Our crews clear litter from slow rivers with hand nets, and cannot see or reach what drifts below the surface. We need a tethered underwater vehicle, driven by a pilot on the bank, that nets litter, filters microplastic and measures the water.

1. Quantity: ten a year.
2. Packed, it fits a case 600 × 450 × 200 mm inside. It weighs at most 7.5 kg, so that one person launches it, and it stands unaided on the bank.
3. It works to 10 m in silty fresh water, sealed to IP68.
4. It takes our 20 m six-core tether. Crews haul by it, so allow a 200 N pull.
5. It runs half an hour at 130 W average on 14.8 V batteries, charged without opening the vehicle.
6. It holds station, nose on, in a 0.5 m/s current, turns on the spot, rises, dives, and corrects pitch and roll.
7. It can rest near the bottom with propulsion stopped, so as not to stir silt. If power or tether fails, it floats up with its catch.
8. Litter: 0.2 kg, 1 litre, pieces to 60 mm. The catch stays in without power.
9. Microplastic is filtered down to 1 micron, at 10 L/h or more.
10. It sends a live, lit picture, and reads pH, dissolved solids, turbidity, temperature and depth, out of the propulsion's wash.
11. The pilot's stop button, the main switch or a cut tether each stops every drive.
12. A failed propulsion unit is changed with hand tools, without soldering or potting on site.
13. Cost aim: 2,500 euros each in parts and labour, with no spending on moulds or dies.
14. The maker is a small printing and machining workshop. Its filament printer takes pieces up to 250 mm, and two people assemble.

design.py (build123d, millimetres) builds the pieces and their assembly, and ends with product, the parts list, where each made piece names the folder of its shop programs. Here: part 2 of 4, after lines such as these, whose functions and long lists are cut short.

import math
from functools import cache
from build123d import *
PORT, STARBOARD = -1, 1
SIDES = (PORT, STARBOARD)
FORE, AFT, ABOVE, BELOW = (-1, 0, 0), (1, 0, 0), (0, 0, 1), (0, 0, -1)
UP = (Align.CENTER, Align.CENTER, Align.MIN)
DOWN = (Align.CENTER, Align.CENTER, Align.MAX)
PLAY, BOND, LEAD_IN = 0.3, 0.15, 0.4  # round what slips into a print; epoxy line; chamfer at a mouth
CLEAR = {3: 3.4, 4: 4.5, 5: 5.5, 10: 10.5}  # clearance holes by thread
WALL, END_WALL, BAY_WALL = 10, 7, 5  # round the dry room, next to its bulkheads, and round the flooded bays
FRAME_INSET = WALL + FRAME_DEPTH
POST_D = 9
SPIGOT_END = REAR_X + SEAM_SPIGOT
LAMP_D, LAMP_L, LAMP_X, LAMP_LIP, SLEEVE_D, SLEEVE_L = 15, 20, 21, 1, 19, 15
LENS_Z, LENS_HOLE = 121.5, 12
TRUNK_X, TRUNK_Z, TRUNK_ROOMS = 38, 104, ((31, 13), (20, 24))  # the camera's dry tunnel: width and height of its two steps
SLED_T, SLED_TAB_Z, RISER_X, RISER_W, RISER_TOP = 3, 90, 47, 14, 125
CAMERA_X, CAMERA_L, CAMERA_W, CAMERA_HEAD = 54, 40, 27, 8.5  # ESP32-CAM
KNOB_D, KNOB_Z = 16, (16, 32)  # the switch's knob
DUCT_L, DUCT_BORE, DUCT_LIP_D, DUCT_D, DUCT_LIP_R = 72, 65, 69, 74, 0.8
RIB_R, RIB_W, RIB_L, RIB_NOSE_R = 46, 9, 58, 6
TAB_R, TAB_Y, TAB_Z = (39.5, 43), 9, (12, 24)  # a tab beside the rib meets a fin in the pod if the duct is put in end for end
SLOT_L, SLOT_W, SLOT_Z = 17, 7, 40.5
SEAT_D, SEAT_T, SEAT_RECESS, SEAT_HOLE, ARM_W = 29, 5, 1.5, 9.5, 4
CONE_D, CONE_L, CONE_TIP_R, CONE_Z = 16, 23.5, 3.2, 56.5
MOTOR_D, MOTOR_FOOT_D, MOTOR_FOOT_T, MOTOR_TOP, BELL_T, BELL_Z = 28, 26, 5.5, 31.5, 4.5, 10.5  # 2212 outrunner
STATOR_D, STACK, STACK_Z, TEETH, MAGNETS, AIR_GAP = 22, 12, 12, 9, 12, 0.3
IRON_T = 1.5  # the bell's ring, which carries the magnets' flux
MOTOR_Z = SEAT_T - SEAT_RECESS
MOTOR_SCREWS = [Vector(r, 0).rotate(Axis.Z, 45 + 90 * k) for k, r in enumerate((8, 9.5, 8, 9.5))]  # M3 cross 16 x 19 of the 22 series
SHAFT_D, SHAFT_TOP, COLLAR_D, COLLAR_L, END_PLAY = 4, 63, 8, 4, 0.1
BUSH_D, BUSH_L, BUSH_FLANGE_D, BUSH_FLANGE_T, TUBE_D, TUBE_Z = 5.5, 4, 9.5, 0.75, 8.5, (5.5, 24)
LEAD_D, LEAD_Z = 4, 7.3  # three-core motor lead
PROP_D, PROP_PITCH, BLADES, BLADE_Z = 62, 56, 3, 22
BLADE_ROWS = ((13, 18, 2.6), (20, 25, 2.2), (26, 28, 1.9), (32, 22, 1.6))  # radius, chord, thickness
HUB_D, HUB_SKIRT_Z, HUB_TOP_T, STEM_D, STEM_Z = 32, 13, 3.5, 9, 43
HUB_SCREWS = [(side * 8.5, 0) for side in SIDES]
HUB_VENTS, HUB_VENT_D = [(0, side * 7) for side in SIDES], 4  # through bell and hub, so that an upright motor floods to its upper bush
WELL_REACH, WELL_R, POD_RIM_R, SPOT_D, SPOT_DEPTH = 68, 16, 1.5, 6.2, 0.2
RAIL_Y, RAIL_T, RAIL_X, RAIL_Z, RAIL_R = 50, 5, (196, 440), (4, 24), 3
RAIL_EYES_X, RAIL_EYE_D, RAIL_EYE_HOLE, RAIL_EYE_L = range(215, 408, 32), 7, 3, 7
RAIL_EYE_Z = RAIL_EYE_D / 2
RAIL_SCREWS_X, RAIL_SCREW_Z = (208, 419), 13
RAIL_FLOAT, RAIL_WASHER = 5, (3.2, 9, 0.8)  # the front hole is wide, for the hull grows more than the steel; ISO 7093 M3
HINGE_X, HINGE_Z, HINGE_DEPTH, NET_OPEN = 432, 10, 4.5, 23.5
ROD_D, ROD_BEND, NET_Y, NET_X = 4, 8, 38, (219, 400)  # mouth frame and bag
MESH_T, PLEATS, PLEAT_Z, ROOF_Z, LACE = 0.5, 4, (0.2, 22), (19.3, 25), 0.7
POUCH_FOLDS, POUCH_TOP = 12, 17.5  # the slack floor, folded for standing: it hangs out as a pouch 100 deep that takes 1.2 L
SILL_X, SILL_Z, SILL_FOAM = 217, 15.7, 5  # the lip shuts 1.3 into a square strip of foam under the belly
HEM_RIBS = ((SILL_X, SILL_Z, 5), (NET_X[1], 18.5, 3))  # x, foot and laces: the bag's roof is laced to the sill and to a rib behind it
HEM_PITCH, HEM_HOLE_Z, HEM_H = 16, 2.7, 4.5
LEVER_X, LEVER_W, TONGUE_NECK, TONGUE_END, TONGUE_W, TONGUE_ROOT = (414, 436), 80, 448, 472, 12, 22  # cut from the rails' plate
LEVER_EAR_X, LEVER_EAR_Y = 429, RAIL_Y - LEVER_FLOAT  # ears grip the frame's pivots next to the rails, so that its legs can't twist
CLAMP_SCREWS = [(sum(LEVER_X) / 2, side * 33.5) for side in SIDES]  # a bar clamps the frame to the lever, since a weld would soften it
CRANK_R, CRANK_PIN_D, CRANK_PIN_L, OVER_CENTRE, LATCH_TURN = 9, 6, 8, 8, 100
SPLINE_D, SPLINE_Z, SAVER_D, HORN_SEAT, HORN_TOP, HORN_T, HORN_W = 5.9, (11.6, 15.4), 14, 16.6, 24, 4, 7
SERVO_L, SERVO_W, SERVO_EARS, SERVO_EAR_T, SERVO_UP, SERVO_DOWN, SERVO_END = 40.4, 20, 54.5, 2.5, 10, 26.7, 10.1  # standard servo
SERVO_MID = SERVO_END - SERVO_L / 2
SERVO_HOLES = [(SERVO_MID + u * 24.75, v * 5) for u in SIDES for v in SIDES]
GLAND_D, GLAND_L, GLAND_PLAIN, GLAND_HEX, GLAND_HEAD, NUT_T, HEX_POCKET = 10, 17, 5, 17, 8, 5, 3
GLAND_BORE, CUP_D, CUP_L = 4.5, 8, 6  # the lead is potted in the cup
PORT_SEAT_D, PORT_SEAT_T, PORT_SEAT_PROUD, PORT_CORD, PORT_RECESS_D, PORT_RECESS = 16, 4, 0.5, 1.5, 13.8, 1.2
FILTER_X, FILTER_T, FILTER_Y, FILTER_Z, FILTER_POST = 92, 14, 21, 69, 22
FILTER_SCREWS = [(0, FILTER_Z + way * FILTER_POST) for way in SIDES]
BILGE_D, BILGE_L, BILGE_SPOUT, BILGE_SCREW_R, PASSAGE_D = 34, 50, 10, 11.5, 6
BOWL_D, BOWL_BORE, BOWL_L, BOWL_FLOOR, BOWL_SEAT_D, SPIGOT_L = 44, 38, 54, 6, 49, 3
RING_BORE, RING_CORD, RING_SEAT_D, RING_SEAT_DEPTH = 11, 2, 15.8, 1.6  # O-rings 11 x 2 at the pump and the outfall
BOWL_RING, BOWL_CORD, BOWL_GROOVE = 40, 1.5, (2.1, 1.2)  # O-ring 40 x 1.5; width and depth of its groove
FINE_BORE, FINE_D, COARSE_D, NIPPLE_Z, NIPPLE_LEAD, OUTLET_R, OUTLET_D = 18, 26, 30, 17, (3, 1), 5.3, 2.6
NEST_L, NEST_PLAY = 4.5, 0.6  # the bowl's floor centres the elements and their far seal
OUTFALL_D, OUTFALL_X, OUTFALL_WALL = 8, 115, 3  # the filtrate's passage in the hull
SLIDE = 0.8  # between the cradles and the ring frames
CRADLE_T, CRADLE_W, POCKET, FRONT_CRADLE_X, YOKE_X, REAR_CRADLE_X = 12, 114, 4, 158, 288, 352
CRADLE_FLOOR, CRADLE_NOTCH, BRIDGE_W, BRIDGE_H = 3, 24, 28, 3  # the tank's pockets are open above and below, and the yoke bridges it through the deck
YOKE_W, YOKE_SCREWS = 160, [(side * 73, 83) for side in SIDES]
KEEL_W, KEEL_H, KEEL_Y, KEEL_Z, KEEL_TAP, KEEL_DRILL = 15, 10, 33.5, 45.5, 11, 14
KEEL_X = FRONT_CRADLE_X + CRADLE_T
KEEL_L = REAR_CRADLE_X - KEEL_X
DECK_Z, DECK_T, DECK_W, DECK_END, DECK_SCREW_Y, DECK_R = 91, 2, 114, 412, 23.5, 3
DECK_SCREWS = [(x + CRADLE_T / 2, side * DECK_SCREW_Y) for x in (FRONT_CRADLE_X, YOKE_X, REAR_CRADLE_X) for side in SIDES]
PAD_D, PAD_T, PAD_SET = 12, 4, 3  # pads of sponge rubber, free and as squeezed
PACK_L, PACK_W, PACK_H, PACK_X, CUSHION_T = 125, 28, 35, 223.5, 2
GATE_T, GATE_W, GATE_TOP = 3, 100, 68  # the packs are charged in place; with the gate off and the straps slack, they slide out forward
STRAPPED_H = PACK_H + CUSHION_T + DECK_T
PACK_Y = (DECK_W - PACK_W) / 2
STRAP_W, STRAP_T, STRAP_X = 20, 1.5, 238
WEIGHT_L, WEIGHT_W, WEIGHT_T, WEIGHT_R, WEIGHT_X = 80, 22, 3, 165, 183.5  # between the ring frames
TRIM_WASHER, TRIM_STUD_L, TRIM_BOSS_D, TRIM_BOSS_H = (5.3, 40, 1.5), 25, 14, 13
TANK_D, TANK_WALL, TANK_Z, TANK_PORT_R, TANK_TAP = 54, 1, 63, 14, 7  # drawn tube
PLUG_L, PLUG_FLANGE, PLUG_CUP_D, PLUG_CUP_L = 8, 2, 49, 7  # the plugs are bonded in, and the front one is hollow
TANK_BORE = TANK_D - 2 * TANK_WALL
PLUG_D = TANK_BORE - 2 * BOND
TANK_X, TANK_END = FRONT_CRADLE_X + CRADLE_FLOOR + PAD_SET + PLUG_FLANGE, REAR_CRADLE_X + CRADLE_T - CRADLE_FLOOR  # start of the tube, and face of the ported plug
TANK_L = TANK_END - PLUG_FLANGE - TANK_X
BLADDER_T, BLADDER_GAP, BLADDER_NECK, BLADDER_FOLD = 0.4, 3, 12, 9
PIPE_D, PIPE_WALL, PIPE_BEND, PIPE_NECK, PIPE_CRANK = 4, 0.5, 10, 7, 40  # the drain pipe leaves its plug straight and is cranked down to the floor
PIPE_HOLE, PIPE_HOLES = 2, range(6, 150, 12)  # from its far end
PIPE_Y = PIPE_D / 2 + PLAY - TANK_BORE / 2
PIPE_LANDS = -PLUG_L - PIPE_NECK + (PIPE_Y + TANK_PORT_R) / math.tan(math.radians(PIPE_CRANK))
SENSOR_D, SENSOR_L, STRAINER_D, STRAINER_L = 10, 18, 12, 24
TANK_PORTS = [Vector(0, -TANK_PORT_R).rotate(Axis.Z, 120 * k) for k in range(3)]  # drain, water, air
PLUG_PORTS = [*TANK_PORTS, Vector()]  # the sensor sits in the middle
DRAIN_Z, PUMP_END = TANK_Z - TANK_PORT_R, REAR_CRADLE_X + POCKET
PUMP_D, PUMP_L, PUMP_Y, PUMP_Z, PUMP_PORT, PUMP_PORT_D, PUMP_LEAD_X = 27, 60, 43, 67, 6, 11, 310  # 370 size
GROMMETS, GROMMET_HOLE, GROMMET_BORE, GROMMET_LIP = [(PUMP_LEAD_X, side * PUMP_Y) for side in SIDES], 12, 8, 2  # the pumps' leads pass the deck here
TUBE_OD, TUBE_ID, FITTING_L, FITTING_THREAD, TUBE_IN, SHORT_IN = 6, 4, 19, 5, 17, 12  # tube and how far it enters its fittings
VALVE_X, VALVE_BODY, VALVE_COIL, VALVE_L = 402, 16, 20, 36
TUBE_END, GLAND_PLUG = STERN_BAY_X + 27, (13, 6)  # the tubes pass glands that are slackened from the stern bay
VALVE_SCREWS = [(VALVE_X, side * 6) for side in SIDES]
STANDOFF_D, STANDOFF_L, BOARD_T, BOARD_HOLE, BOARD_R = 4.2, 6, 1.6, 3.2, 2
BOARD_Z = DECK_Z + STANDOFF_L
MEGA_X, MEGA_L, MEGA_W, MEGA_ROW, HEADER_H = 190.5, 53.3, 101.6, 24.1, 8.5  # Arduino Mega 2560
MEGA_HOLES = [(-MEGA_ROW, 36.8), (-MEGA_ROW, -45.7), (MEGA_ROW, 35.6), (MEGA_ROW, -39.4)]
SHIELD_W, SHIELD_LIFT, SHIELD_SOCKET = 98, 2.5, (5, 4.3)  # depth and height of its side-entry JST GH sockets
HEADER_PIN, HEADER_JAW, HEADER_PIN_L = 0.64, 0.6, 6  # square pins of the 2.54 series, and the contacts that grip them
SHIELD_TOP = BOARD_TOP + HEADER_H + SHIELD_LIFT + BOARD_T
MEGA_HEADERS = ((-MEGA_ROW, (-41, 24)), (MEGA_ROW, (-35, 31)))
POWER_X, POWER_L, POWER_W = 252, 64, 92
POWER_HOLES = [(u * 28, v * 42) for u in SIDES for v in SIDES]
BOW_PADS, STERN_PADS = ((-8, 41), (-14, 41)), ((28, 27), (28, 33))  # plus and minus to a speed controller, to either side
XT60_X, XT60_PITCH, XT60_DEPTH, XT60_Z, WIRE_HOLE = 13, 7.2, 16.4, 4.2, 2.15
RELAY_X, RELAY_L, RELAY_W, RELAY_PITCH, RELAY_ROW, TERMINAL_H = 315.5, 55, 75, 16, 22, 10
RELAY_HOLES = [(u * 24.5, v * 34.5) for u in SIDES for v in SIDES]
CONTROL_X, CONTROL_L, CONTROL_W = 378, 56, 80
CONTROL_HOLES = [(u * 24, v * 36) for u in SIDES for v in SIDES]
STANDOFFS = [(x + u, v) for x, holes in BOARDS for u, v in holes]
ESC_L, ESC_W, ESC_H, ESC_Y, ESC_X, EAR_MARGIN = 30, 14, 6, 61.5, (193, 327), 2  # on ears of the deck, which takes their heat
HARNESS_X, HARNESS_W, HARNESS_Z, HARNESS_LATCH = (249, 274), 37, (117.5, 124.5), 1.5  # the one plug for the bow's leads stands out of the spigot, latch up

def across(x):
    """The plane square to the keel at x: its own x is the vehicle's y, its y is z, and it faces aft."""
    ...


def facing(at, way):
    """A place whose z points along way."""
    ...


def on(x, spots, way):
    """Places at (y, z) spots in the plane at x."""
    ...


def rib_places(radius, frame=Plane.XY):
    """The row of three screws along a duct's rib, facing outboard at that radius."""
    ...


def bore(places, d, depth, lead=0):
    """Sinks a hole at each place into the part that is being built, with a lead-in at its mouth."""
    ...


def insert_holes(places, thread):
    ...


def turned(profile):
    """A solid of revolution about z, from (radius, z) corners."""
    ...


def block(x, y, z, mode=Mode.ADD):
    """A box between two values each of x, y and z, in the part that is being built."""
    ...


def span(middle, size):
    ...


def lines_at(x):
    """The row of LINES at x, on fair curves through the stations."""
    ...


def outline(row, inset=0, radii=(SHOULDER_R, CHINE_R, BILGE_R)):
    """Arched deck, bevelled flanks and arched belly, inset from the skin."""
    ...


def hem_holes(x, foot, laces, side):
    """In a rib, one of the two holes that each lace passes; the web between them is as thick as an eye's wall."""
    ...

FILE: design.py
RAIL_HOLES = [(RAIL_SCREWS_X[1], RAIL_SCREW_Z, CLEAR[3]), (HINGE_X, HINGE_Z, CLEAR[ROD_D])]  # the rear screw, and the mouth frame's pivot


def make_rail_blank():
    """In the flat, with a seat for each eye in its lower edge."""
    with BuildPart() as blank:
        with BuildSketch():
            with Locations((sum(RAIL_X) / 2, sum(RAIL_Z) / 2)):
                RectangleRounded(RAIL_X[1] - RAIL_X[0], RAIL_Z[1] - RAIL_Z[0], RAIL_R)
            with Locations(*[(x, RAIL_EYE_Z) for x in RAIL_EYES_X]):
                Circle(RAIL_EYE_D / 2 + 0.03, mode=Mode.SUBTRACT)
            with Locations((RAIL_SCREWS_X[0], RAIL_SCREW_Z)):
                Circle(RAIL_FLOAT / 2, mode=Mode.SUBTRACT)
        extrude(amount=RAIL_T)
    return blank.part


def make_rail():
    with BuildPart() as rail:
        add(make_rail_blank())
        for x, z, d in RAIL_HOLES:
            bore([Pos(x, z, RAIL_T)], d, RAIL_T)
    return rail.part


def make_rail_eye():
    with BuildPart() as eye:
        with BuildSketch():
            Circle(RAIL_EYE_D / 2)
            Circle(RAIL_EYE_HOLE / 2, mode=Mode.SUBTRACT)
        extrude(amount=RAIL_EYE_L)
    return eye.part


def net_frame_corners():
    half = [(HINGE_X, RAIL_Y + HINGE_DEPTH), (HINGE_X, NET_Y), (NET_X[0] + ROD_D / 2, NET_Y)]
    return [(x, -y, HINGE_Z) for x, y in half] + [(x, y, HINGE_Z) for x, y in half[::-1]]


def make_net_frame():
    with BuildPart() as frame:
        with BuildLine() as path:
            FilletPolyline(*net_frame_corners(), radius=ROD_BEND)
        with BuildSketch(Plane(path.line @ 0, z_dir=path.line % 0)):
            Circle(ROD_D / 2)
        sweep()
    return frame.part


def cross_bar(*tongue):
    """A plate across both legs of the frame, with an ear at each pivot and the starboard corners of a tongue."""
    fore, aft = LEVER_X
    half = [(fore, LEVER_W / 2), (LEVER_EAR_X, LEVER_W / 2), (LEVER_EAR_X, LEVER_EAR_Y), (aft, LEVER_EAR_Y), *tongue]
    with BuildPart() as bar:
        with BuildSketch() as flat:
            Polygon(*[(x, -y) for x, y in half], *half[::-1], align=None)
            fillet(flat.vertices(), RAIL_T / 2)
        extrude(amount=RAIL_T)
    return bar.part


def make_lever_blank():
    """It lies under the frame, and its tongue reaches aft under the crank."""
    return cross_bar((LEVER_X[1], TONGUE_ROOT / 2), (TONGUE_NECK, TONGUE_W / 2), (TONGUE_END, TONGUE_W / 2))


def make_net_lever():
    with BuildPart() as lever:
        add(make_lever_blank())
        bore([Pos(x, y, RAIL_T) for x, y in CLAMP_SCREWS], 4, RAIL_T)
    return lever.part


def make_clamp_bar():
    with BuildPart() as bar:
        add(cross_bar())
        bore([Pos(x, y, RAIL_T) for x, y in CLAMP_SCREWS], CLEAR[4], RAIL_T)
    return bar.part


# ---------------------------------------------------------------- thrusters


def make_duct():
    with BuildPart() as rib:
        with BuildSketch(across(DUCT_BORE / 2 + 1)):
            with Locations((0, DUCT_L / 2)):
                SlotOverall(RIB_L, RIB_W, rotation=90)
        extrude(amount=RIB_R - DUCT_BORE / 2 - 1)
        with BuildSketch(Plane.XZ) as side:
            Rectangle(RIB_R, (DUCT_L + RIB_L) / 2 - PLAY, align=Align.MIN)
            fillet(side.vertices().sort_by_distance((RIB_R, DUCT_L))[0], RIB_NOSE_R)
        extrude(amount=RIB_W, both=True, mode=Mode.INTERSECT)
        block((DUCT_BORE / 2 + 1, TAB_R[1]), (-TAB_Y, 0), TAB_Z)
    with BuildPart() as duct:
        with BuildSketch(Plane.XZ) as wall:
            with BuildLine():
                ThreePointArc((DUCT_LIP_D / 2, 0), (DUCT_D / 2, DUCT_L / 2), (DUCT_LIP_D / 2, DUCT_L))
                Polyline((DUCT_LIP_D / 2, 0), (DUCT_BORE / 2, 0), (DUCT_BORE / 2, DUCT_L), (DUCT_LIP_D / 2, DUCT_L))
            make_face()
            fillet(wall.vertices().group_by(Axis.Y)[-1], DUCT_LIP_R)
        revolve(axis=Axis.Z)
        add(rib.part)
        for angle in (90, 180, 270):
            with BuildSketch(Plane(Rot(0, 0, angle) * across(DUCT_BORE / 2 - 1).location)):
                with Locations((0, SLOT_Z)):
                    SlotOverall(SLOT_L, SLOT_W, rotation=90)
            extrude(amount=DUCT_D - DUCT_BORE, mode=Mode.SUBTRACT)
        with BuildSketch():  # the motor's seat on four arms
            Circle(SEAT_D / 2)
            for angle in (45, -45):
                Rectangle(DUCT_BORE + 1, ARM_W, rotation=angle)
            Circle(SEAT_HOLE / 2, mode=Mode.SUBTRACT)
            with Locations(*MOTOR_SCREWS):
                Circle(CLEAR[3] / 2, mode=Mode.SUBTRACT)
        extrude(amount=SEAT_T)
        bore([Pos(0, 0, SEAT_T)], MOTOR_FOOT_D + PLAY, SEAT_RECESS)
        with BuildSketch(across(-DUCT_D / 2)):  # the lead drops into an open slot
            SlotCenterToCenter(2 * LEAD_Z, LEAD_D + PLAY, rotation=90)
        extrude(amount=DUCT_D - DUCT_BORE, mode=Mode.SUBTRACT)
        insert_holes(rib_places(RIB_R), 3)
    return duct.part


def make_right_propeller():
    hub_top = MOTOR_TOP + HUB_TOP_T
    with BuildPart() as blade:
        for radius, chord, thickness in BLADE_ROWS:
            with BuildSketch(across(radius)):
                with Locations((0, BLADE_Z)):
                    SlotOverall(chord, thickness, rotation=math.degrees(math.atan2(PROP_PITCH, 2 * math.pi * radius)))
        loft()
        Cylinder(PROP_D / 2, DUCT_L, align=UP, mode=Mode.INTERSECT)
    with BuildPart() as propeller:
        add(turned([(0, HUB_SKIRT_Z), (HUB_D / 2, HUB_SKIRT_Z), (HUB_D / 2, hub_top - 1), (STEM_D / 2, STEM_Z), (STEM_D / 2, CONE_Z), (0, CONE_Z)]))
        with PolarLocations(0, BLADES, 90):
            add(blade.part)
        bore([facing((0, 0, HUB_SKIRT_Z), BELOW)], MOTOR_D + PLAY, MOTOR_TOP - HUB_SKIRT_Z, LEAD_IN)
        bore([Pos(0, 0, CONE_Z)], SHAFT_D + PLAY, CONE_Z - MOTOR_TOP)
        bore([Pos(x, y, STEM_Z) for x, y in HUB_SCREWS], SPOT_D, STEM_Z - hub_top)
        bore([Pos(x, y, hub_top) for x, y in HUB_SCREWS], CLEAR[3], HUB_TOP_T)
        bore([Pos(x, y, STEM_Z) for x, y in HUB_VENTS], HUB_VENT_D, STEM_Z - MOTOR_TOP)
    return propeller.part


def make_left_propeller():
    with BuildPart() as propeller:
        mirror(make_right_propeller(), about=Plane.XZ)
    return propeller.part


def make_cone():
    """An ogive with a round tip."""
    lean = math.radians(21)
    tip = (CONE_TIP_R * math.cos(lean), CONE_L - CONE_TIP_R * (1 - math.sin(lean)))
    with BuildPart() as cone:
        with BuildSketch(Plane.XZ) as profile:
            with BuildLine():
                nose = RadiusArc((0, CONE_L), tip, CONE_TIP_R)
                TangentArc(tip, (CONE_D / 2, 0), tangent=nose % 1)
                Polyline((CONE_D / 2, 0), (0, 0), (0, CONE_L))
            make_face()
            fillet(profile.vertices().sort_by(Axis.X)[-1], DUCT_LIP_R)
        revolve(axis=Axis.Z)
        insert_holes([facing((0, 0, 0), BELOW)], 4)
    return cone.part


def make_motor_base():
    with BuildPart() as base:
        foot, seat = MOTOR_Z + MOTOR_FOOT_T, BUSH_FLANGE_D / 2 + PLAY
        add(turned([(seat, MOTOR_Z), (MOTOR_FOOT_D / 2 - LEAD_IN, MOTOR_Z), (MOTOR_FOOT_D / 2, MOTOR_Z + LEAD_IN), (MOTOR_FOOT_D / 2, foot), (TUBE_D / 2, foot),
                    (TUBE_D / 2, TUBE_Z[1]), (BUSH_D / 2, TUBE_Z[1]), (BUSH_D / 2, TUBE_Z[0]), (seat, TUBE_Z[0])]))
        bore([Pos(p.X, p.Y, foot) for p in MOTOR_SCREWS], 3, MOTOR_FOOT_T)
    return base.part


def make_motor_stator():
    """Nine wound teeth, coated in epoxy."""
    with BuildPart() as stator:
        with BuildSketch(Plane.XY.offset(STACK_Z)):
            Circle(STATOR_D / 2)
            Circle(STATOR_D / 2 - 1, mode=Mode.SUBTRACT)
            with PolarLocations(STATOR_D / 2, TEETH, 180 / TEETH):
                Rectangle(4, 1.5, mode=Mode.SUBTRACT)
            with PolarLocations(0, TEETH):
                Rectangle(STATOR_D / 2 - 0.5, 2, align=(Align.MIN, Align.CENTER))
            Circle(TUBE_D / 2 + 1.3)
            Circle(TUBE_D / 2, mode=Mode.SUBTRACT)
        extrude(amount=STACK)
        with Locations((0, 0, STACK_Z + STACK / 2)), PolarLocations(STATOR_D / 2 - 3, TEETH):
            Box(3.6, 4, STACK + 4)
    return stator.part


def make_motor_bush():
    with BuildPart() as bush:
        add(turned([(SHAFT_D / 2 + 0.02, BUSH_FLANGE_T), (BUSH_FLANGE_D / 2, BUSH_FLANGE_T), (BUSH_FLANGE_D / 2, 0), (BUSH_D / 2, 0),
                    (BUSH_D / 2, BUSH_FLANGE_T - BUSH_L), (SHAFT_D / 2 + 0.02, BUSH_FLANGE_T - BUSH_L)]))
    return bush.part


def make_motor_rotor():
    """A vented bell whose iron ring carries twelve magnets."""
    ring, top, boss = MOTOR_D / 2 - IRON_T, MOTOR_TOP - BELL_T, TUBE_Z[1] + BUSH_FLANGE_T + END_PLAY
    with BuildPart() as rotor:
        add(turned([(ring, BELL_Z), (MOTOR_D / 2, BELL_Z), (MOTOR_D / 2, MOTOR_TOP - LEAD_IN), (MOTOR_D / 2 - LEAD_IN, MOTOR_TOP), (SHAFT_D / 2, MOTOR_TOP),
                    (SHAFT_D / 2, boss), (COLLAR_D / 2, boss), (COLLAR_D / 2, top), (ring, top)]))
        with Locations((0, 0, STACK_Z)), PolarLocations(STATOR_D / 2 + AIR_GAP, MAGNETS):
            Box(ring - STATOR_D / 2 - AIR_GAP + 0.1, 5, STACK, align=(Align.MIN, Align.CENTER, Align.MIN))
        bore([Pos(x, y, MOTOR_TOP) for x, y in HUB_SCREWS], 3, BELL_T)
        bore([Pos(x, y, MOTOR_TOP) for x, y in HUB_VENTS], HUB_VENT_D, BELL_T)
    return rotor.part


def make_motor_shaft():
    with BuildPart() as shaft:
        with Locations((0, 0, TUBE_Z[0] - BUSH_FLANGE_T - COLLAR_L - END_PLAY)):
            Cylinder(SHAFT_D / 2, SHAFT_TOP - TUBE_Z[0] + BUSH_FLANGE_T + COLLAR_L + END_PLAY, align=UP)
        chamfer(shaft.edges().filter_by(GeomType.CIRCLE), LEAD_IN)
    return shaft.part


def make_motor_collar():
    with BuildPart() as collar:
        with BuildSketch(Plane.XY.offset(TUBE_Z[0] - BUSH_FLANGE_T - END_PLAY)):
            Circle(COLLAR_D / 2)
            Circle(SHAFT_D / 2, mode=Mode.SUBTRACT)
        extrude(amount=-COLLAR_L)
    return collar.part


# ---------------------------------------------------------------- penetrators and filter


def gland_stud():
    """The hexagon and M10 stud that all bulkhead fittings share; the head bears on z = 0."""
    with BuildPart() as stud:
        with BuildSketch():
            RegularPolygon(GLAND_HEX / 2, 6, major_radius=False)
        extrude(amount=GLAND_HEAD)
        with Locations((0, 0, GLAND_HEAD)):
            Cone(GLAND_HEX / 2 + GLAND_HEAD - 0.5, GLAND_HEX / 2 - 0.5, GLAND_HEAD, align=DOWN, mode=Mode.INTERSECT)
        Cylinder(GLAND_D / 2, GLAND_L, align=DOWN)
        chamfer(stud.edges().group_by(Axis.Z)[0], 1)
    return stud.part


def make_penetrator():
    with BuildPart() as penetrator:
        add(gland_stud())
        bore([Pos(0, 0, GLAND_HEAD)], CUP_D, CUP_L)
        bore([Pos(0, 0, GLAND_HEAD)], GLAND_BORE, GLAND_HEAD + GLAND_L)
    return penetrator.part


def make_port_seat():
    """A fitting's head bears on z = 0, and its O-ring lies in the recess."""
    with BuildPart() as seat:
        Cylinder(PORT_SEAT_D / 2, PORT_SEAT_T, align=DOWN)
        chamfer(seat.edges().group_by(Axis.Z)[0], LEAD_IN)
        bore([Pos()], PORT_RECESS_D, PORT_RECESS)
        bore([Pos()], CLEAR[GLAND_D], PORT_SEAT_T)
    return seat.part


def filter_place(side, z=0):
    """On the front of the filter head, facing forward: the pump to port, the bowl to starboard."""
    return facing((FILTER_X - z, side * FILTER_Y, FILTER_Z), FORE)


def bilge_screw_places():
    return on(FILTER_X + FILTER_T, [(-FILTER_Y, FILTER_Z + way * BILGE_SCREW_R) for way in SIDES], AFT)

def make_filter_head():
    """Leads the pump's water to the outside of the two elements, and from their core to the hull's outfall behind it."""
    inlet_y = FILTER_Y - (BOWL_BORE + COARSE_D) / 4 + LEAD_IN
    with BuildPart() as head:
        with BuildSketch(across(FILTER_X)):
            with Locations((-FILTER_Y, FILTER_Z)):
                Circle(BILGE_D / 2)
            with Locations((FILTER_Y, FILTER_Z)):
                Circle(BOWL_SEAT_D / 2)
            with Locations((0, FILTER_Z)):
                SlotCenterToCenter(2 * FILTER_POST, POST_D + 2, rotation=90)
                Rectangle(2 * FILTER_Y, BILGE_D - 4)
        extrude(amount=FILTER_T)
        with BuildSketch(Plane(filter_place(STARBOARD))):
            Circle((BOWL_RING + BOWL_CORD + BOWL_GROOVE[0]) / 2)
            Circle((BOWL_RING + BOWL_CORD - BOWL_GROOVE[0]) / 2, mode=Mode.SUBTRACT)
        extrude(amount=-BOWL_GROOVE[1], mode=Mode.SUBTRACT)
        with Locations(filter_place(STARBOARD)):
            spigot, nipple = (BOWL_BORE - PLAY) / 2, (FINE_BORE - PLAY) / 2
            add(turned([(0, 0), (spigot, 0), (spigot, SPIGOT_L - LEAD_IN), (spigot - LEAD_IN, SPIGOT_L), (nipple, SPIGOT_L),
                        (nipple, NIPPLE_Z - NIPPLE_LEAD[0]), (nipple - NIPPLE_LEAD[1], NIPPLE_Z), (0, NIPPLE_Z)]))
        block((FILTER_X - SPIGOT_L, FILTER_X), (inlet_y - 4, inlet_y + 1.5), span(FILTER_Z, 8), Mode.SUBTRACT)
        block((FILTER_X, FILTER_X + FILTER_T - 3), span(inlet_y, 3), span(FILTER_Z, 8), Mode.SUBTRACT)
        bore([facing((FILTER_X + FILTER_T - 3 - PASSAGE_D / 2 - LEAD_IN, inlet_y, FILTER_Z), (0, 1, 0))], PASSAGE_D, inlet_y + FILTER_Y)
        bore([filter_place(PORT)], RING_SEAT_D, RING_SEAT_DEPTH)
        bore([filter_place(PORT)], BILGE_SPOUT + PLAY, FILTER_T - 3)
        bore([filter_place(STARBOARD, NIPPLE_Z) * p for p in PolarLocations(OUTLET_R, 4, 45)], OUTLET_D, FILTER_T + NIPPLE_Z - 4)
        bore(on(FILTER_X + FILTER_T, [(FILTER_Y, FILTER_Z)], AFT), OUTFALL_D + 2, FILTER_T + SPIGOT_L)
        insert_holes([filter_place(STARBOARD, NIPPLE_Z)], 4)
        bore(bilge_screw_places(), CLEAR[3], FILTER_T)
        bore(on(FILTER_X, FILTER_SCREWS, FORE), CLEAR[4], FILTER_T)
    return head.part


def make_filter_bowl():
    inside, outside, depth, nest = BOWL_BORE / 2, BOWL_D / 2, BOWL_L - BOWL_FLOOR, (COARSE_D + NEST_PLAY) / 2
    with BuildPart() as bowl:
        add(turned([(inside + LEAD_IN, 0), (outside, 0), (outside, BOWL_L - 1), (outside - 1, BOWL_L), (CLEAR[4] / 2, BOWL_L), (CLEAR[4] / 2, depth),
                    (nest, depth), (nest, depth - NEST_L), (inside, depth - NEST_L - (inside - nest)), (inside, LEAD_IN)]))
    return bowl.part


# ---------------------------------------------------------------- chassis and ballast tank

KEELS = [(side * KEEL_Y, KEEL_Z) for side in SIDES]
PUMPS = [(side * PUMP_Y, PUMP_Z) for side in SIDES]


def cradle_blank(x, fits_at, width, foot=0):
    """A plate that passes the ring frame at fits_at, cut off under the deck and at the chines, with the deck's two inserts."""
    with BuildPart() as blank:
        with BuildSketch(across(x)):
            add(outline(lines_at(fits_at), FRAME_INSET + SLIDE))
            with Locations((0, (foot + DECK_Z) / 2)):
                Rectangle(width, DECK_Z - foot, mode=Mode.INTERSECT)
        extrude(amount=CRADLE_T)
        insert_holes([Pos(x + CRADLE_T / 2, side * DECK_SCREW_Y, DECK_Z) for side in SIDES], 3)
    return blank.part


def tank_pocket(x, way):
    """Sinks the tank's seat into the cradle that is being built, from its face at x, and opens it where deck and keel leave no wall."""
    depth = CRADLE_T - CRADLE_FLOOR
    bore(on(x, [(0, TANK_Z)], way), TANK_D + 2 * PLAY, depth, LEAD_IN)
    block((x, x - way[0] * depth), span(0, CRADLE_NOTCH), (0, DECK_Z), Mode.SUBTRACT)


def make_front_cradle():
    with BuildPart() as cradle:
        add(cradle_blank(FRONT_CRADLE_X, FRONT_CRADLE_X, CRADLE_W))
        tank_pocket(KEEL_X, AFT)
        bore(on(KEEL_X, KEELS, AFT), CLEAR[4], CRADLE_T)
        for side in SIDES:
            block((FRONT_CRADLE_X, KEEL_X), (side * (PACK_Y - PACK_W / 2 - PLAY), side * CRADLE_W), (KEEL_Z + KEEL_H / 2, DECK_Z), Mode.SUBTRACT)
    return cradle.part


def make_pack_gate():
    with BuildPart() as gate:
        with BuildSketch():
            add(outline(lines_at(FRONT_CRADLE_X), FRAME_INSET + SLIDE))
            Rectangle(GATE_W, 2 * GATE_TOP, mode=Mode.INTERSECT)
            with Locations(*KEELS):
                Circle(CLEAR[4] / 2, mode=Mode.SUBTRACT)
        extrude(amount=GATE_T)
    return gate.part


def make_yoke():
    back = YOKE_X + CRADLE_T
    with BuildPart() as yoke:
        add(cradle_blank(YOKE_X, back, YOKE_W, KEEL_Z + KEEL_H / 2))
        block((YOKE_X, back), span(0, BRIDGE_W), (DECK_Z, DECK_Z + BRIDGE_H))
        bore(on(back, [(0, TANK_Z)], AFT), TANK_D + 2 * PLAY, CRADLE_T)
        bore(on(back, PUMPS, AFT), PUMP_D + PLAY, POCKET + PAD_SET)
        for y, z in PUMPS:
            block((back - POCKET - PAD_SET, back), span(y, PUMP_D / 2), (KEEL_Z, z), Mode.SUBTRACT)
        bore(on(back, YOKE_SCREWS, AFT), CLEAR[4], CRADLE_T)
    return yoke.part


def make_rear_cradle():
    with BuildPart() as cradle:
        add(cradle_blank(REAR_CRADLE_X, REAR_CRADLE_X + CRADLE_T, CRADLE_W + 8))
        tank_pocket(REAR_CRADLE_X, FORE)
        bore(on(REAR_CRADLE_X, [(0, TANK_Z)], FORE), TANK_D - 10, CRADLE_T)
        bore(on(REAR_CRADLE_X, PUMPS, FORE), PUMP_D + PLAY, POCKET, LEAD_IN)
        bore(on(REAR_CRADLE_X, KEELS, FORE), CLEAR[4], CRADLE_T)
        with BuildSketch(across(REAR_CRADLE_X)):
            with Locations(*PUMPS):
                SlotCenterToCenter(2 * PUMP_PORT, PUMP_PORT_D + 2 * PLAY, rotation=90)
        extrude(amount=CRADLE_T, mode=Mode.SUBTRACT)
    return cradle.part


def make_keel_bar():
    with BuildPart() as bar:
        Box(KEEL_L, KEEL_W, KEEL_H, align=(Align.MIN, Align.CENTER, Align.CENTER))
        with Locations(facing((0, 0, 0), FORE), facing((KEEL_L, 0, 0), AFT)):
            add(turned([(0, 0), (0, -KEEL_DRILL - 1), (1.65, -KEEL_DRILL), (1.65, -KEEL_TAP), (2, -KEEL_TAP), (2, 0)]), mode=Mode.SUBTRACT)
    return bar.part


def deck_face(standoff_d):
    with BuildSketch() as deck:
        with Locations(((FRONT_CRADLE_X + DECK_END) / 2, 0)):
            Rectangle(DECK_END - FRONT_CRADLE_X, DECK_W)
        with Locations(*[(x, 0) for x in ESC_X]):
            Rectangle(ESC_L + 2 * EAR_MARGIN, 2 * ESC_Y + ESC_W)
        fillet(deck.vertices(), DECK_R)
        with Locations(*[(STRAP_X, side * (PACK_Y - PACK_W / 2 - STRAP_T)) for side in SIDES]):
            SlotCenterToCenter(STRAP_W + 1, 2 * STRAP_T, mode=Mode.SUBTRACT)
        with Locations((YOKE_X + CRADLE_T / 2, 0)):
            RectangleRounded(CRADLE_T + 2 * SLIDE, BRIDGE_W + 2 * SLIDE, SLIDE, mode=Mode.SUBTRACT)
        for spots, d in ((STANDOFFS, standoff_d), (DECK_SCREWS + VALVE_SCREWS, CLEAR[3]), (GROMMETS, GROMMET_HOLE)):
            with Locations(*spots):
                Circle(d / 2, mode=Mode.SUBTRACT)
    return deck.sketch.face()


def make_deck(standoff_d=STANDOFF_D):
    with BuildPart() as deck:
        extrude(deck_face(standoff_d), DECK_T, dir=ABOVE)
    return deck.part


def make_tank_tube():
    with BuildPart() as tube:
        with BuildSketch():
            Circle(TANK_D / 2)
            Circle(TANK_BORE / 2, mode=Mode.SUBTRACT)
        extrude(amount=TANK_L)
        chamfer(tube.edges().filter_by(GeomType.CIRCLE).group_by(SortBy.RADIUS)[0], LEAD_IN)
    return tube.part


def plug_blank():
    """The tube ends on z = 0."""
    spigot, rim = PLUG_D / 2, TANK_D / 2
    return turned([(0, -PLUG_L), (spigot - LEAD_IN, -PLUG_L), (spigot, LEAD_IN - PLUG_L), (spigot, 0), (rim, 0), (rim, PLUG_FLANGE - LEAD_IN), (rim - LEAD_IN, PLUG_FLANGE), (0, PLUG_FLANGE)])


def make_tank_plug():
    with BuildPart() as plug:
        add(plug_blank())
        bore([facing((0, 0, -PLUG_L), BELOW)], PLUG_CUP_D, PLUG_CUP_L, LEAD_IN)
    return plug.part


def make_ported_plug():
    with BuildPart() as plug:
        add(plug_blank())
        ports = [Pos(p.X, p.Y, PLUG_FLANGE) for p in PLUG_PORTS]
        bore(ports, 5, TANK_TAP)
        bore(ports, 4.2, PLUG_FLANGE + PLUG_L)
    return plug.part


def drain_pipe_corners():
    return [(0, -TANK_PORT_R, PLUG_FLANGE - TANK_TAP), (0, -TANK_PORT_R, -PLUG_L - PIPE_NECK), (0, PIPE_Y, PIPE_LANDS), (0, PIPE_Y, PLUG_L + BLADDER_GAP - TANK_L)]


def make_drain_pipe():
    """It is bonded into the plug's drain hole and lies along the tank's floor. Its holes face the floor, where the bladder can't follow, so the tank empties at any pitch."""
    corners = drain_pipe_corners()
    with BuildPart() as pipe:
        with BuildLine():
            FilletPolyline(*corners, radius=PIPE_BEND)
        with BuildSketch(Plane(corners[0])):
            Circle(PIPE_D / 2)
            Circle(PIPE_D / 2 - PIPE_WALL, mode=Mode.SUBTRACT)
        sweep()
        bore([facing((0, PIPE_Y - PIPE_D, corners[-1][2] + z), (0, -1, 0)) for z in PIPE_HOLES], PIPE_HOLE, PIPE_D)
    return pipe.part


def bare_board(length, width, holes):
    with BuildPart() as board:
        with BuildSketch():
            RectangleRounded(length, width, BOARD_R)
            with Locations(*holes):
                Circle(BOARD_HOLE / 2, mode=Mode.SUBTRACT)
        extrude(amount=BOARD_T)
    return board.part


def make_power_board():
    with BuildPart() as board:
        add(bare_board(POWER_L, POWER_W, POWER_HOLES))
        bore([Pos(x, side * y, BOARD_T) for x, y in BOW_PADS + STERN_PADS for side in SIDES], WIRE_HOLE, BOARD_T)
    return board.part


def make_controller_board():
    return bare_board(CONTROL_L, CONTROL_W, CONTROL_HOLES)


# ---------------------------------------------------------------- bought parts


def make_button_screw(d, length):
    """ISO 7380"""
    head, height, key = {3: (5.7, 1.65, 2), 4: (7.6, 2.2, 2.5)}[d]
    with BuildPart() as screw:
        with BuildSketch(Plane.XZ):
            with BuildLine():
                Polyline((0.2 * head, height), (0, height), (0, -length), (0.38 * d, -length), (d / 2, 0.12 * d - length), (d / 2, 0), (head / 2, 0), (head / 2, 0.15 * height))
                RadiusArc((0.2 * head, height), (head / 2, 0.15 * height), 0.6 * head)
            make_face()
        revolve(axis=Axis.Z)
        with BuildSketch(Plane.XY.offset(height)):
            RegularPolygon(key / 2, 6, major_radius=False)
        extrude(amount=-0.6 * height, mode=Mode.SUBTRACT)
    return screw.part


def make_cap_screw(length):
    """ISO 4762 M4"""
    with BuildPart() as screw:
        add(turned([(0, -length), (1.55, -length), (2, 0.45 - length), (2, 0), (3.5, 0), (3.5, 3.6), (3.15, 4), (0, 4)]))
        with BuildSketch(Plane.XY.offset(4)):
            RegularPolygon(1.5, 6, major_radius=False)
        extrude(amount=-2.2, mode=Mode.SUBTRACT)
    return screw.part


def make_sleeve(bore_d, outer_d, length):
    """Inserts, standoffs, spacers, washers, filter elements and straight tubes; a negative length hangs below z = 0."""
    with BuildPart() as sleeve:
        with BuildSketch():
            Circle(outer_d / 2)
            Circle(bore_d / 2, mode=Mode.SUBTRACT)
        extrude(amount=length)
    return sleeve.part


def make_o_ring(bore_d, cord):
    with BuildPart() as ring:
        Torus((bore_d + cord) / 2, cord / 2)
    return ring.part


def make_gland_nut():
    """ISO 4035 M10"""
    with BuildPart() as nut:
        with BuildSketch():
            RegularPolygon(8, 6, major_radius=False)
        extrude(amount=NUT_T)
        add(turned([(GLAND_D / 2, 0), (8, 0), (9.7, 1), (9.7, NUT_T - 1), (8, NUT_T), (GLAND_D / 2, NUT_T)]), mode=Mode.INTERSECT)
    return nut.part


def make_lock_nut():
    """ISO 7040 M5"""
    with BuildPart() as nut:
        with BuildSketch():
            RegularPolygon(4, 6, major_radius=False)
        extrude(amount=6.2)
        add(turned([(2.5, 0), (4, 0), (4.8, 0.5), (4.8, 4.2), (4, 4.7), (3.75, 4.7), (3.75, 5.7), (3.2, 6.2), (2.5, 6.2)]), mode=Mode.INTERSECT)
    return nut.part


def make_stud():
    with BuildPart() as stud:
        Cylinder(2.5, TRIM_STUD_L, align=DOWN)
        chamfer(stud.edges().filter_by(GeomType.CIRCLE), LEAD_IN)
    return stud.part


def make_pad():
    with BuildPart() as pad:
        Cylinder(PAD_D / 2, PAD_T, align=DOWN)
        fillet(pad.edges().group_by(Axis.Z)[0], 1)
    return pad.part


def make_bulkhead_unit(*steps):
    """A probe, switch, socket or vent on the common M10 stud; its wet end is a row of (diameter, length) steps."""
    with BuildPart() as unit:
        add(gland_stud())
        z = GLAND_HEAD
        for d, length in steps:
            with Locations((0, 0, z)):
                Cylinder(d / 2, length, align=UP)
            z += length
        chamfer(unit.edges().group_by(Axis.Z)[-1], steps[-1][0] / 10)
    return unit.part


def make_potting(cable_d):
    """The epoxy that fills a penetrator round its lead."""
    cup, stem, floor, lead_r = CUP_D / 2 - 0.02, GLAND_BORE / 2 - 0.02, GLAND_HEAD - CUP_L, cable_d / 2 + 0.02
    with BuildPart() as potting:
        add(turned([(lead_r, GLAND_HEAD), (cup, GLAND_HEAD), (cup, floor), (stem, floor), (stem, -GLAND_L), (lead_r, -GLAND_L)]))
    return potting.part


def make_grommet():
    with BuildPart() as grommet:
        with Locations((0, 0, GROMMET_LIP / 2), (0, 0, -DECK_T - GROMMET_LIP / 2)):
            Cylinder(GROMMET_HOLE / 2 + GROMMET_LIP, GROMMET_LIP)
        fillet(grommet.edges().filter_by(GeomType.CIRCLE), 0.8)
        Cylinder(GROMMET_HOLE / 2, DECK_T, align=DOWN)
        bore([Pos(0, 0, GROMMET_LIP)], GROMMET_BORE, DECK_T + 2 * GROMMET_LIP, LEAD_IN)
    return grommet.part


def make_turbidity_probe():
    with BuildPart() as probe:
        add(make_bulkhead_unit((14, 26)))
        block(span(0, 5), span(0, 14), (GLAND_HEAD + 16, GLAND_HEAD + 26), Mode.SUBTRACT)  # the light crosses this gap
    return probe.part


def make_tds_probe():
    with BuildPart() as probe:
        add(make_bulkhead_unit((8, 18)))
        with Locations(*[(side * 1.8, 0, GLAND_HEAD + 18) for side in SIDES]):
            Cylinder(0.6, 6, align=UP)
    return probe.part


def make_tether_socket():
    with BuildPart() as socket:
        add(make_bulkhead_unit((12, 4), (15.5, 14)))
        bore([Pos(0, 0, GLAND_HEAD + 18) * p for p in PolarLocations(4, 6)], 2, 10)
    return socket.part


def make_vent_plug():
    """Its cap lifts at 0.3 bar and lets gas out at the sides; the vacuum pump's hose takes the place of the cap."""
    with BuildPart() as vent:
        add(make_bulkhead_unit((9, 2), (15, 10)))
        bore([p * facing((7.5, 0, GLAND_HEAD + 6), AFT) for p in PolarLocations(0, 4)], 3, 3)
    return vent.part


def make_switch_body():
    with BuildPart() as body:
        add(make_bulkhead_unit((9, KNOB_Z[0] - GLAND_HEAD)))
        bore([Pos(0, 0, KNOB_Z[0])], 5.1, GLAND_HEAD)
    return body.part


def make_switch_knob():
    with BuildPart() as knob:
        add(turned([(0, GLAND_HEAD + 0.5), (2.5, GLAND_HEAD + 0.5), (2.5, KNOB_Z[0] + END_PLAY), (KNOB_D / 2, KNOB_Z[0] + END_PLAY), (KNOB_D / 2, KNOB_Z[1] - 1), (KNOB_D / 2 - 1, KNOB_Z[1]), (0, KNOB_Z[1])]))
    return knob.part


def make_tube_gland():
    """Its hexagon plug squeezes a seal onto the tube."""
    across_flats, height = GLAND_PLUG
    with BuildPart() as gland:
        add(gland_stud())
        with BuildSketch(Plane.XY.offset(GLAND_HEAD)):
            RegularPolygon(across_flats / 2, 6, major_radius=False)
        extrude(amount=height)
        bore([facing((0, 0, -GLAND_L), BELOW)], TUBE_OD, GLAND_L + GLAND_HEAD + height, LEAD_IN)
    return gland.part


def make_strainer():
    """A cage round a sleeve of mesh, which pushes onto the tube."""
    with BuildPart() as strainer:
        Cylinder(STRAINER_D / 2, STRAINER_L, align=UP)
        chamfer(strainer.edges().filter_by(GeomType.CIRCLE), 1)
        bore([facing((0, 0, 0), BELOW)], TUBE_OD, SHORT_IN)
        bore([facing((0, 0, 0), BELOW)], TUBE_ID, STRAINER_L - 2)
        with Locations((0, 0, (SHORT_IN + STRAINER_L) / 2)), PolarLocations(0, 3):  # the mesh in these windows is left out
            Box(STRAINER_D, 3, STRAINER_L - SHORT_IN - 4, mode=Mode.SUBTRACT)
    return strainer.part


def make_bladder():
    """As it fills the empty tank, folded over the drain pipe. Its neck is bonded to the ported plug round the air port."""
    air, top, step = TANK_PORTS[2], -PLUG_L - BLADDER_GAP, PLUG_L - TANK_L + PLAY
    with BuildPart() as bladder:
        for wall, mode in ((0, Mode.ADD), (BLADDER_T, Mode.SUBTRACT)):
            body, nose, tip = TANK_BORE / 2 - PLAY - wall, PLUG_CUP_D / 2 - PLAY - wall, step - PLUG_CUP_L + wall
            with BuildPart(mode=mode):
                add(turned([(0, tip), (nose, tip), (nose, step + wall), (body, step + wall), (body, top - wall), (0, top - wall)]))
                for roof, end in ((PIPE_Y + PIPE_D / 2, -TANK_L), (PIPE_D / 2 - TANK_PORT_R, PIPE_LANDS - PIPE_D - wall)):
                    block(span(0, BLADDER_FOLD + 2 * wall), (-TANK_D, roof + PLAY + wall), (end, 0), Mode.SUBTRACT)
        with Locations((air.X, air.Y, top)):
            Cylinder(BLADDER_NECK / 2, BLADDER_GAP, align=UP)
        bore([Pos(air.X, air.Y, -PLUG_L)], TUBE_ID, BLADDER_GAP + 2 * BLADDER_T)
    return bladder.part


def make_tank_sensor():
    with BuildPart() as sensor:
        add(turned([(0, -FITTING_THREAD), (2, -FITTING_THREAD), (2.5, 0.5 - FITTING_THREAD), (2.5, 0), (SENSOR_D / 2 - 1, 0), (SENSOR_D / 2 - 1, SENSOR_L), (0, SENSOR_L)]))
        with BuildSketch():
            RegularPolygon(SENSOR_D / 2, 6)
        extrude(amount=SENSOR_L / 3)
    return sensor.part


def make_harness_connector():
    """Socket and plug, mated, with the latch on top of the plug."""
    with BuildPart() as connector:
        block(HARNESS_X, span(0, HARNESS_W), HARNESS_Z)
        block((SPIGOT_END + 1, HARNESS_X[1] - 1), span(0, 6), (HARNESS_Z[0], HARNESS_Z[1] + HARNESS_LATCH))
    return connector.part


def make_tank_fitting():
    with BuildPart() as fitting:
        add(turned([(1.25, -FITTING_THREAD), (2, -FITTING_THREAD), (2.5, 0.5 - FITTING_THREAD), (2.5, 0), (5.9, 0), (5.9, 16), (5.3, 16.5), (4, 16.5), (4, 17.6), (5, 17.6), (5, FITTING_L), (1.25, FITTING_L)]))
        with BuildSketch():
            RegularPolygon(6, 6, major_radius=False)
            Circle(TUBE_OD / 2, mode=Mode.SUBTRACT)
        extrude(amount=4)
        bore([Pos(0, 0, FITTING_L)], TUBE_OD, TUBE_IN)
    return fitting.part


def make_pump(*ports):
    """A 370 motor with a diaphragm head, whose face is z = 0; push-in ports stand above or below its axis."""
    with BuildPart() as pump:
        add(turned([(0, -PUMP_L), (PUMP_D / 2 - LEAD_IN, -PUMP_L), (PUMP_D / 2, LEAD_IN - PUMP_L), (PUMP_D / 2, -28), (PUMP_D / 2 - 1, -28), (PUMP_D / 2 - 1, -26), (PUMP_D / 2, -26), (PUMP_D / 2, 0), (0, 0)]))
        with Locations(*[(0, way * PUMP_PORT) for way in ports]):
            Cylinder(PUMP_PORT_D / 2, FITTING_L, align=UP)
        mouths = [Pos(0, way * PUMP_PORT, FITTING_L) for way in ports]
        bore(mouths, TUBE_OD, TUBE_IN)
        bore(mouths, TUBE_ID, FITTING_L + 8)
        bore([Pos(0, 0, -4)], PUMP_D - 8, 6)
    return pump.part


def make_valve():
    """Its ports lie along x; the coil's yoke is screwed up under the deck."""
    top = DECK_Z - DRAIN_Z
    with BuildPart() as valve:
        Box(VALVE_BODY, VALVE_BODY, VALVE_BODY)
        Cylinder(PUMP_PORT_D / 2, VALVE_L, rotation=(0, 90, 0))
        Cylinder(VALVE_COIL / 2 - 1, top, align=UP)
        for z in ((VALVE_BODY / 2, VALVE_BODY / 2 + 2), (top - 6, top)):
            block(span(0, VALVE_COIL), span(0, VALVE_COIL), z)
        block((VALVE_COIL / 2 - 2, VALVE_COIL / 2), span(0, VALVE_COIL), (VALVE_BODY / 2, top))
        mouths = [facing((way * VALVE_L / 2, 0, 0), (way, 0, 0)) for way in SIDES]
        bore(mouths, TUBE_OD, SHORT_IN)
        bore(mouths[:1], TUBE_ID, VALVE_L)
        bore([Pos(0, y, top) for _, y in VALVE_SCREWS], 3, 5.5)
    return valve.part


def loop_ends(side):
    """Where a loop of tube leaves the tank and the pump on that side."""
    port, x = TANK_PORTS[1], TANK_END + FITTING_L + 1
    return Vector(x, side * port.X, TANK_Z + port.Y), Vector(x, side * PUMP_Y, PUMP_Z + PUMP_PORT)


def loop_place(side):
    tank, pump = loop_ends(side)
    return Plane((tank + pump) / 2, pump - tank, AFT).location


def make_loop_tube():
    tank, pump = loop_ends(STARBOARD)
    r = (pump - tank).length / 2
    with BuildPart() as tube:
        with BuildLine(Plane.XZ):
            Line((-r, -TUBE_IN - 1), (-r, 0))
            ThreePointArc((-r, 0), (0, r), (r, 0))
            Line((r, 0), (r, PUMP_END - TANK_END - TUBE_IN - 1))
        with BuildSketch(Plane((-r, 0, -TUBE_IN - 1))):
            Circle(TUBE_OD / 2)
            Circle(TUBE_ID / 2, mode=Mode.SUBTRACT)
        sweep()
    return tube.part


def make_bilge_pump():
    with BuildPart() as pump:
        Cylinder(BILGE_D / 2, BILGE_L, align=UP)
        fillet(pump.edges().group_by(Axis.Z)[-1], 3)
        Cylinder(BILGE_SPOUT / 2, 4, align=DOWN)
        with Locations((0, 0, 11)), PolarLocations(0, 3):
            Box(BILGE_D, 3, 6, mode=Mode.SUBTRACT)  # the strainer's slots
        bore([facing((0, 0, -4), BELOW)], PASSAGE_D, 14)
        bore([facing((0, way * BILGE_SCREW_R, 0), BELOW) for way in SIDES], 3, 7)
    return pump.part


def make_lamp():
    with BuildPart() as lamp:
        Cylinder(LAMP_D / 2, LAMP_L, align=DOWN)
        chamfer(lamp.edges().filter_by(GeomType.CIRCLE), LEAD_IN)
        bore([Pos()], LAMP_D - 4, 1)
    return lamp.part


def make_camera_board():
    """The camera's head hangs on its ribbon, over the sled's riser."""
    z, ribbon, over = TRUNK_Z + SLED_T, span(0, 8), RISER_TOP + 1
    with BuildPart() as camera:
        block((CAMERA_X, CAMERA_X + CAMERA_L), span(0, CAMERA_W), (z, z + BOARD_T))
        block((CAMERA_X + 12, CAMERA_X + CAMERA_L - 8), span(0, 16), (z, z + BOARD_T + 3))
        block((CAMERA_X + CAMERA_L - 5, CAMERA_X + CAMERA_L), span(0, 10), (z, z + 7))
        block((CAMERA_X + 2, CAMERA_X + 2.5), ribbon, (z, over))
        block((RISER_X - 2, CAMERA_X + 2.5), ribbon, (over - 0.5, over))
        block((RISER_X - 4, RISER_X), span(0, CAMERA_HEAD), span(LENS_Z, CAMERA_HEAD))
        with Locations(facing((RISER_X - 4, 0, LENS_Z), FORE)):
            Cylinder(4, 3, align=UP)
    return camera.part


def header_pins(x, y, width, mode=Mode.ADD):
    """A row of pins in one of the Mega's headers, drawn as one blade"""
    block(span(x, width), (y[0] + 1, y[1] - 1), (BOARD_T + HEADER_H - HEADER_PIN_L, BOARD_T + HEADER_H), mode)


def make_mega():
    with BuildPart() as mega:
        add(bare_board(MEGA_L, MEGA_W, MEGA_HOLES))
        for x, y in MEGA_HEADERS:
            block(span(x, 2.5), y, (0, BOARD_T + HEADER_H))
            header_pins(x, y, HEADER_JAW, Mode.SUBTRACT)
        block((-19, 26), (-47, -42.5), (0, BOARD_T + HEADER_H))
        block((5, 17), (35, MEGA_W / 2), (0, BOARD_T + 10.5))  # USB socket
        block((-20, -11), (38, MEGA_W / 2), (0, BOARD_T + 10.5))  # supply jack
        block(span(0, 14), span(-8, 14), (0, BOARD_T + 1.2))
    return mega.part


def make_shield():
    """It plugs onto the Mega's headers, and its sockets take the leads level, under the bow's connector."""
    top, (depth, height) = SHIELD_TOP - BOARD_Z, SHIELD_SOCKET
    with BuildPart() as shield:
        block(span(0, MEGA_L), span(0, SHIELD_W), (top - BOARD_T, top))
        fillet(shield.edges().filter_by(Axis.Z), BOARD_R)
        for x, y in MEGA_HEADERS:
            block(span(x, 2.5), y, (BOARD_T + HEADER_H, top))
            header_pins(x, y, HEADER_PIN)
        block((MEGA_L / 2 - depth, MEGA_L / 2), span(0, SHIELD_W - 2 * BOARD_R), (top, top + height))
        for side in SIDES:
            block(span(0, 2 * depth), (side * (SHIELD_W / 2 - depth), side * SHIELD_W / 2), (top, top + height))
    return shield.part


def make_relay_module():
    with BuildPart() as module:
        add(bare_board(RELAY_L, RELAY_W, RELAY_HOLES))
        with Locations((4, 0, BOARD_T)), GridLocations(0, RELAY_PITCH, 1, 4):
            Box(19, RELAY_PITCH - 1, 15.5, align=UP)
        for x in (-RELAY_ROW, RELAY_ROW):
            block(span(x, 7.5), span(0, 4 * RELAY_PITCH - 3), (0, BOARD_T + TERMINAL_H))
    return module.part


def make_block(length, width, height, radius):
    """Foam pads; speed controllers, battery packs and the leak probe in their shrink sleeves."""
    with BuildPart() as body:
        Box(length, width, height, align=UP)
        fillet(body.edges().filter_by(Axis.X), radius)
    return body.part


def make_strap():
    with BuildPart() as strap:
        with BuildSketch(across(-STRAP_W / 2)):
            RectangleRounded(PACK_W + 2 * STRAP_T, STRAPPED_H + 2 * STRAP_T, STRAP_T)
            Rectangle(PACK_W, STRAPPED_H, mode=Mode.SUBTRACT)
        extrude(amount=STRAP_W)
    return strap.part


def floor_place(x):
    """On the floor of the dry room, following the rise of the keel."""
    fore, aft = [lines_at(end)[7] for end in span(x, WEIGHT_W)]
    return Plane((x, 0, (fore + aft) / 2 + WALL + BOND), (WEIGHT_W, 0, aft - fore), (fore - aft, 0, WEIGHT_W)).location


def make_trim_weight():
    with BuildPart() as weight:
        with BuildSketch(across(-WEIGHT_W / 2)):
            with Locations((0, WEIGHT_R)):
                Circle(WEIGHT_R)
                Circle(WEIGHT_R - WEIGHT_T, mode=Mode.SUBTRACT)
            Rectangle(WEIGHT_L, WEIGHT_L, mode=Mode.INTERSECT)
        extrude(amount=WEIGHT_W)
    return weight.part


def make_servo_case():
    with BuildPart() as case:
        block(span(SERVO_MID, SERVO_L), span(0, SERVO_W), (-SERVO_DOWN, SERVO_UP))
        fillet(case.edges().filter_by(Axis.Z), 1)
        with BuildSketch():
            with Locations((SERVO_MID, 0)):
                RectangleRounded(SERVO_EARS, SERVO_W, 1.6)
            with Locations(*SERVO_HOLES):
                Circle(2.2, mode=Mode.SUBTRACT)
        extrude(amount=SERVO_EAR_T)
        Cylinder(6.5, SPLINE_Z[0], align=UP)
        bore([Pos(0, 0, SPLINE_Z[0])], SPLINE_D + 0.1, 6)
    return case.part


def make_servo_output():
    with BuildPart() as output:
        with Locations((0, 0, SPLINE_Z[1])):
            Cylinder(SPLINE_D / 2, SPLINE_Z[1] - SPLINE_Z[0] + 5.9, align=DOWN)
        bore([Pos(0, 0, SPLINE_Z[1])], 3, 6)
    return output.part


def make_servo_horn():
    """A servo saver on the 25-tooth spline: a sprung cam in its barrel drives one arm with a tapped hole."""
    with BuildPart() as horn:
        with BuildSketch(Plane.XY.offset(HORN_TOP)):
            SlotCenterPoint((CRANK_R / 2, 0), (0, 0), HORN_W)
        extrude(amount=-HORN_T)
        with Locations((0, 0, HORN_TOP)):
            Cylinder(SAVER_D / 2, HORN_TOP - SPLINE_Z[0] - 0.5, align=DOWN)
        bore([Pos(0, 0, SPLINE_Z[1])], SPLINE_D, SPLINE_Z[1])
        bore([Pos(0, 0, HORN_TOP)], SPOT_D, HORN_TOP - HORN_SEAT)
        bore([Pos(0, 0, HORN_TOP)], 3.2, HORN_TOP)
        bore([Pos(CRANK_R, 0, HORN_TOP)], 3, HORN_T + 1)
    return horn.part


EYES = [(x, side) for side in SIDES for x in RAIL_EYES_X]
LACED_EYES = [(x, side) for x, side in EYES if NET_X[0] < x < NET_X[1]]

def lace_places():
    """At the rails' eyes, and then along the two hems of the roof."""
    eyes = [Plane((x, side * (RAIL_Y + RAIL_EYE_L / 2), RAIL_EYE_Z), (1, 0, -0.8), (0.8, 0, 1)) for x, side in LACED_EYES]
    hems = [Plane((x + RAIL_EYE_L / 2, y, z), (0, 1, 0), ABOVE) for rib in HEM_RIBS for x, y, z in hem_holes(*rib, PORT)]
    return [plane.location for plane in eyes + hems]


def make_net_lace():
    """A turn of twine through an eye or a rib, and through the mesh that lies behind it."""
    wall, length = (RAIL_EYE_D - RAIL_EYE_HOLE) / 2, RAIL_EYE_L + 2 * MESH_T
    with BuildPart() as lace:
        with BuildSketch():
            with Locations(((RAIL_EYE_HOLE + wall) / 2, 0)):
                RectangleRounded(wall + 2 * LACE, length + 2 * LACE, LACE)
                Rectangle(wall, length, mode=Mode.SUBTRACT)
        extrude(amount=LACE / 2, both=True)
    return lace.part


def folded(ys, start, low, high):
    """Adds mesh to the sketch that is being built: it leaves start at the first y, folds up and down between low and high, and does so on both sides."""
    for k, y in enumerate(ys):
        foot = low if k else start
        with Locations(*[(side * y, (foot + high) / 2) for side in SIDES]):
            Rectangle(MESH_T, high - foot)
        if k:
            with Locations(*[(side * (y + ys[k - 1]) / 2, high - MESH_T / 2 if k % 2 else low + MESH_T / 2) for side in SIDES]):
                Rectangle(abs(y - ys[k - 1]), MESH_T)


def make_net():
    """The bag as it is stowed: its roof is stretched under the belly between two hems, and its sides and the pouch of its floor, which hang from the mouth frame, lie in folds."""
    hem, sill = ROD_D + 2 * MESH_T, SILL_X + RAIL_EYE_L
    fore, floor, inner, outer = sill + 4 * MESH_T, HINGE_Z - hem / 2, NET_Y - ROD_BEND, NET_Y + hem / 2 + MESH_T
    roof = [(-RAIL_Y, ROOF_Z[1]), (-NET_Y / 2, ROOF_Z[0]), (NET_Y / 2, ROOF_Z[0]), (RAIL_Y, ROOF_Z[1])]
    side_folds = [outer + (RAIL_Y - MESH_T / 2 - outer) * k / PLEATS for k in range(PLEATS + 1)]
    pouch_folds = [inner - 2 * inner * k / (POUCH_FOLDS - 1) for k in range(POUCH_FOLDS // 2)]
    with BuildPart() as net:
        for underside, length in (([(y, z - MESH_T) for y, z in roof], NET_X[1] - sill), ([(side * RAIL_Y, SILL_Z) for side in SIDES], MESH_T)):  # the roof, and its hem on the sill
            with BuildSketch(across(sill)):
                Polygon(*underside, *roof[::-1], align=None)
            extrude(amount=length, dir=AFT)
        with BuildSketch(across(fore)):
            with Locations(*[(side * (RAIL_Y - MESH_T / 2), (PLEAT_Z[1] + ROOF_Z[1] - MESH_T) / 2) for side in SIDES]):
                Rectangle(MESH_T, ROOF_Z[1] - PLEAT_Z[1])
            folded(side_folds, floor, *PLEAT_Z)
            folded(pouch_folds, floor, PLEAT_Z[0], POUCH_TOP)
            with Locations((0, PLEAT_Z[0] + MESH_T / 2)):
                Rectangle(2 * pouch_folds[-1], MESH_T)
            with Locations(*[(side * (inner + outer) / 2, floor + MESH_T / 2) for side in SIDES]):
                Rectangle(outer - inner, MESH_T)
        extrude(amount=NET_X[1] - fore, dir=AFT)
        for x, top in ((fore, HINGE_Z), (NET_X[1] - MESH_T, HEM_RIBS[1][1] + HEM_H)):  # the gathered ends of the pouch are drawn flat
            block((x, x + MESH_T), span(0, 2 * inner), (PLEAT_Z[0], top))
        block((NET_X[0] + ROD_D / 2, fore + MESH_T), span(0, 2 * inner), (floor, floor + MESH_T))  # sewn to the lip
        with BuildSketch(across(NET_X[0] + 2 * ROD_BEND)):  # a hem round each leg of the frame
            with Locations(*[(side * NET_Y, HINGE_Z) for side in SIDES]):
                Rectangle(hem, hem)
                Rectangle(ROD_D, ROD_D, mode=Mode.SUBTRACT)
        extrude(amount=NET_X[1] - NET_X[0] - 2 * ROD_BEND)
        with Locations(*lace_places()):
            add(make_net_lace(), mode=Mode.SUBTRACT)
    return net.part
